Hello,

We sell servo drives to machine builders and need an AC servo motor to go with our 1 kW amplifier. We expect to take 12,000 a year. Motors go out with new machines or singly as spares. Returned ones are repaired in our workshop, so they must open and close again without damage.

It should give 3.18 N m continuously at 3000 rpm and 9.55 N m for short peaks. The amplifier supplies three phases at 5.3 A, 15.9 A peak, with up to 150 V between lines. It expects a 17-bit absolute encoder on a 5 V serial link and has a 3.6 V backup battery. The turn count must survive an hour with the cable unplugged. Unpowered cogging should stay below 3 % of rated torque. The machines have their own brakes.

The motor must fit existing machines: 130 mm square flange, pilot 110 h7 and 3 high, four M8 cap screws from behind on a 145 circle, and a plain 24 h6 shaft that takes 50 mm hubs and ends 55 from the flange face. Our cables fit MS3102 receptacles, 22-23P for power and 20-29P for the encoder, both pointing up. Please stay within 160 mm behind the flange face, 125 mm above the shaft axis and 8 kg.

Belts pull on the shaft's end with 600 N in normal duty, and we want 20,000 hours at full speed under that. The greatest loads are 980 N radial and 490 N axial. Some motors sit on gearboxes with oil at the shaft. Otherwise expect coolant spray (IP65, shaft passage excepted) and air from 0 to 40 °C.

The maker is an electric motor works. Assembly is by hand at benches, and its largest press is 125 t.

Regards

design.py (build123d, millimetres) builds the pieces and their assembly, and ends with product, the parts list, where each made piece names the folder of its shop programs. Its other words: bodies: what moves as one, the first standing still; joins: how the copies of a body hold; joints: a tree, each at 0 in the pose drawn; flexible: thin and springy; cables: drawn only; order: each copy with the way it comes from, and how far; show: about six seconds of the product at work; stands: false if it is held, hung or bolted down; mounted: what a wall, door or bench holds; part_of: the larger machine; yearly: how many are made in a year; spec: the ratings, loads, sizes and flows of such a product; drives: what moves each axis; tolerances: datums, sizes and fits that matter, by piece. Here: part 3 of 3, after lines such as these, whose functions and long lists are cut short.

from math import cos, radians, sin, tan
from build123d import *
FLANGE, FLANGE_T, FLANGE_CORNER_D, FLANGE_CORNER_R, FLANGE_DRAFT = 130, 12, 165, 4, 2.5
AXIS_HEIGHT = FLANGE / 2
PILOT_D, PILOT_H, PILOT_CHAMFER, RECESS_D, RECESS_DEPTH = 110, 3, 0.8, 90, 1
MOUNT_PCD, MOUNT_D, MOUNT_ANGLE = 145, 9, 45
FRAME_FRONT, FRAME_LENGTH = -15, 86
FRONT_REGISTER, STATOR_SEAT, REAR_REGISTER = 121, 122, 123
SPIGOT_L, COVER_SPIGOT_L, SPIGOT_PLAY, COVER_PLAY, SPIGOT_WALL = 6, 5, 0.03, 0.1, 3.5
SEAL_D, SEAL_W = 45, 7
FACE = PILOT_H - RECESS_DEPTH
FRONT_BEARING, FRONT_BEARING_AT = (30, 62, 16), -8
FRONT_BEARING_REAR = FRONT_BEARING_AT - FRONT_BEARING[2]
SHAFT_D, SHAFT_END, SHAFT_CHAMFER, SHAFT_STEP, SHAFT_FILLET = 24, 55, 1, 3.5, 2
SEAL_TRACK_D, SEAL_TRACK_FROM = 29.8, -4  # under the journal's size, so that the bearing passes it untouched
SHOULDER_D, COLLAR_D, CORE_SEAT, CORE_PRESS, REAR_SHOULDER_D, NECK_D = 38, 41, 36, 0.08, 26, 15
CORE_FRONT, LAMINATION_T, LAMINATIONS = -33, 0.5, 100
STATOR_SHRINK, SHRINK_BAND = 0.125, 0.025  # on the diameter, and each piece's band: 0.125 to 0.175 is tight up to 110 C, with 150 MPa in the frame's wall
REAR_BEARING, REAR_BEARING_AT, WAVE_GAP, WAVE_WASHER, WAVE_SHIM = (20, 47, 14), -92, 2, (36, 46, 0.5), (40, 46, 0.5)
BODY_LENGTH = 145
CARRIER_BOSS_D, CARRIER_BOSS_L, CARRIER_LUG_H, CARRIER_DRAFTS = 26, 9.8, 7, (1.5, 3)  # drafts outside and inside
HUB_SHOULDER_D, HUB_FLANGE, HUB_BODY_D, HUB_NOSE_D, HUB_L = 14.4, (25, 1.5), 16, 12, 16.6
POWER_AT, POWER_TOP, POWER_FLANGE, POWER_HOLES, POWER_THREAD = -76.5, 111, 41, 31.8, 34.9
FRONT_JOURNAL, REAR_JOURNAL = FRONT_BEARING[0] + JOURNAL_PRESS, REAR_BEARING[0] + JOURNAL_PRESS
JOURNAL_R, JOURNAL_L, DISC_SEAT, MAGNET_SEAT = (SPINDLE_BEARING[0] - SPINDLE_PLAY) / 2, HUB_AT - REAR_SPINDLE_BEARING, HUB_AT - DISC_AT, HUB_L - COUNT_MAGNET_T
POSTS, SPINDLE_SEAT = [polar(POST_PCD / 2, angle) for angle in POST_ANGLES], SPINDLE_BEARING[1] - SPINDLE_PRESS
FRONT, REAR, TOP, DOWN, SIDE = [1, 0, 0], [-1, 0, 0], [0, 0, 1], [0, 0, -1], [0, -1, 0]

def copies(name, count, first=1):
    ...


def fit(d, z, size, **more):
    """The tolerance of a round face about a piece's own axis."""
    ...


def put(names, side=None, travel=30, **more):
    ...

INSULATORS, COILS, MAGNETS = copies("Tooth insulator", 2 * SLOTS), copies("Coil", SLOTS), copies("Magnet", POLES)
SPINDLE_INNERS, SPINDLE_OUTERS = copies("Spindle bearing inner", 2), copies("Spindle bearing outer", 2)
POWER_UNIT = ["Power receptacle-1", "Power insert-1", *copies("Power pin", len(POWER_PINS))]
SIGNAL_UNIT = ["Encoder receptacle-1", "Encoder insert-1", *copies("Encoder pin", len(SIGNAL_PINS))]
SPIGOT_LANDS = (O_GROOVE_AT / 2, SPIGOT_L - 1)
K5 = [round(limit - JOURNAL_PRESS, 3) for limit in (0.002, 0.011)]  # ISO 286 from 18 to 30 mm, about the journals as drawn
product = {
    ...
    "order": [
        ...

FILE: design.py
        {"group": "rotor", "steps": [
            put("Shaft-1"), put("Rotor end plate-1", REAR, 110), put("@rotor core", REAR, 110), put(MAGNETS, REAR, 110), put("Rotor end plate-2", REAR, 60),
            put("Magnet band-1", in_place="wound"), put("Bearing retainer-1", FRONT, 90),
            put(["Front bearing inner-1", "Front bearing outer-1"], FRONT, 90), put("Clip shim-1", FRONT, 70), put("Circlip-1", FRONT, 70),
            put(["Rear bearing inner-1", "Rear bearing outer-1"], REAR, 50), put("Front bracket-1", FRONT, 90),
            put(copies("Retainer washer", 3), FRONT), put(copies("Retainer screw, thread lock", 3), FRONT, 40), put("Front O-ring-1", REAR, 125)]},
        {"group": "rear end", "steps": [put("Rear bracket-1"), put("Wave shim-1", FRONT), put("Wave washer-1", FRONT), put("Seat O-ring-1", FRONT),
                                        put("Rear O-ring-1", FRONT), put("Cover O-ring-1", REAR)]},
        {"group": "box", "steps": [put("Connector box-1"), put("Earth terminal-2", DOWN, 15), put("Earth screw-2", DOWN, 20)]},
        {"group": "power inlet", "steps": [put(POWER_UNIT), put(copies("Cup sleeve", 3), DOWN, 10)]},
        {"group": "reader", "steps": [put("Encoder board-1"), put("Photodiode chip-1", FRONT, 10), put(["Board header-1", "LED header-1"], REAR, 10),
                                      put("Supercapacitor-1", REAR, 15)]},
        # the encoder is built, centred and tried on a bench of its own, and comes to the motor closed
        {"group": "encoder", "steps": [
            put("Encoder carrier-1"), put("Encoder LED-1", FRONT, 15), put([SPINDLE_INNERS[0], SPINDLE_OUTERS[0]], FRONT, 15), put([SPINDLE_INNERS[1], SPINDLE_OUTERS[1]], REAR, 15),
            put("Encoder hub-1", REAR, 25), put("Code disc-1", REAR, 15), put("Turn magnet-1", REAR, 15),
            put("@reader", REAR, 15), put(copies("Board screw, thread lock", 3), REAR, 15), put("LED plug-1", REAR, 15),
            put("Encoder spring-1", FRONT, 15), put(copies("Carrier screw, thread lock", 2), FRONT, 15)]},
        # the harness is soldered to this receptacle, and is plugged into the board with the cover held close behind
        {"group": "cover", "steps": [put("Encoder cover-1"), put("Encoder gasket-1", TOP), put(SIGNAL_UNIT, TOP), put(copies("Cover screw, thread lock", 4, 5), TOP)]},
        put("Frame-1"), put(copies("Key pin", 2), TOP, 15), put("Dowel pin-1", FRONT, 15), put("Dowel pin-2", REAR, 15),
        put("@stator", REAR, 90), put("@rotor", FRONT, 130), put("@rear end", REAR, 55), put(copies("Tie bolt", 4), REAR, 105), put("Oil seal-1", FRONT, 65),
        # the receptacles' gaskets have no stop: they are squeezed by about a fifth at 0.9 N m on the box screws and 0.35 N m on the encoder's
        put("Box gasket-1", TOP), put("@box", TOP), put("Earth terminal-1", TOP), put("Earth screw-1", TOP, 35),
        put("Power gasket-1", TOP), put("@power inlet", TOP), put(copies("Box screw", 4), TOP, 45),
        put("@encoder", REAR, 25), put("Hub screw, thread lock-1", REAR, 25), put(copies("Anchor screw, thread lock", 2), REAR), put("Bore seal-1", REAR, 15),
        put("Harness plug-1", REAR, 15), put(copies("Harness tie", 2), in_place="tied"), put("@cover", REAR, 45), put(copies("Cover screw, thread lock", 4), REAR, 45),
        put("Rating label-1", SIDE, 15), put("Serial label-1", SIDE, 15),
    ],
    "show": [{"move": {"shaft": 90}, "seconds": 0.8}, {"move": {"shaft": 270}, "seconds": 0.8}, {"move": {"shaft": -180}, "seconds": 1.4},
             {"move": {"shaft": 1440}, "seconds": 3, "steady": True}],
    "tolerances": {
        "Front bracket": {"datums": [[0, -63.5, FRAME_FRONT], [0, (SPIGOT_PLAY - FRONT_REGISTER) / 2, FRAME_FRONT - SPIGOT_LANDS[1]]],
                          "features": [fit(PILOT_D, 1, "h7", position=0.04), *[fit(FRONT_REGISTER - SPIGOT_PLAY, FRAME_FRONT - land, "h6") for land in SPIGOT_LANDS],
                                       fit(FRONT_BEARING[1], FRONT_BEARING_AT - 8, "H6", position=0.03, ra=0.8), fit(SEAL_D, FACE - 4, "H8")]},
        "Frame": {"datums": [[0, -63.5, -FRAME_LENGTH], [0, -REAR_REGISTER / 2, 4 - FRAME_LENGTH]],
                  "features": [fit(REAR_REGISTER, 4 - FRAME_LENGTH, "H7"), fit(STATOR_SEAT, -FRAME_LENGTH / 2, [-SHRINK_BAND, 0], position=0.02), fit(FRONT_REGISTER, -4, "H7", position=0.02)]},
        "Rear bracket": {"datums": [[0, -63.5, 0], [0, (SPIGOT_PLAY - REAR_REGISTER) / 2, -SPIGOT_LANDS[1]]],
                         "features": [*[fit(REAR_REGISTER - SPIGOT_PLAY, -land, "h6") for land in SPIGOT_LANDS], fit(REAR_BEARING[1], 2, "H7", position=0.025, ra=0.8)]},
        "Stator lamination": {"datums": [[0, 1 - STATOR_SEAT / 2, 0]], "features": [fit(STATOR_SEAT + STATOR_SHRINK, LAMINATION_T / 2, [0, SHRINK_BAND])]},
        "Shaft": {"datums": [[0, -SHOULDER_D / 2 + 2, FRONT_BEARING_REAR], [0, -FRONT_JOURNAL / 2, FRONT_BEARING_AT - 8]],
                  "features": [fit(SHAFT_D, SHAFT_END / 2, "h6", position=0.02, ra=0.8), fit(FRONT_JOURNAL, FRONT_BEARING_AT - 8, K5, ra=0.4),
                               fit(SEAL_TRACK_D, 0, "h8", ra=0.4), fit(REAR_JOURNAL, REAR_BEARING_AT - 7, K5, ra=0.8)]},
        "Encoder carrier": {"datums": [[0, 1 - CARRIER_BOSS_D / 2, 0]], "features": [fit(SPINDLE_SEAT, CARRIER_BOSS_L / 2, "H6", ra=0.8)]},
        "Encoder hub": {"datums": [[0, -HUB_SHOULDER_D / 2 + 0.5, JOURNAL_L]], "features": [fit(2 * JOURNAL_R, JOURNAL_L / 2, "h6", ra=0.8)]},
    },
    "stands": False,
    "mounted": ["Front bracket-1"],
    "part_of": "robot or machine axis with its servo amplifier",
    # 200 V is the amplifier's class; IP65 holds with both plugs on, and not at the shaft
    "spec": {"size": [BODY_LENGTH + SHAFT_END, FLANGE, AXIS_HEIGHT + POWER_TOP], "grams": 7000, "volts": 200, "watts": 1000, "ip": 65, "rpm": 3000, "celsius": [0, 40],
             "mates": [["Front bracket-1", f"PCD {MOUNT_PCD}"]],
             "loads": [{"joint": "shaft", "newton_metres": 9.55},
                       {"on": "Shaft-1", "newtons": 980, "way": [0, 0, -1], "at": [SHAFT_END, 0, AXIS_HEIGHT]},
                       {"on": "Shaft-1", "newtons": 490, "way": REAR, "at": [SHAFT_END, 0, AXIS_HEIGHT]}]},
}
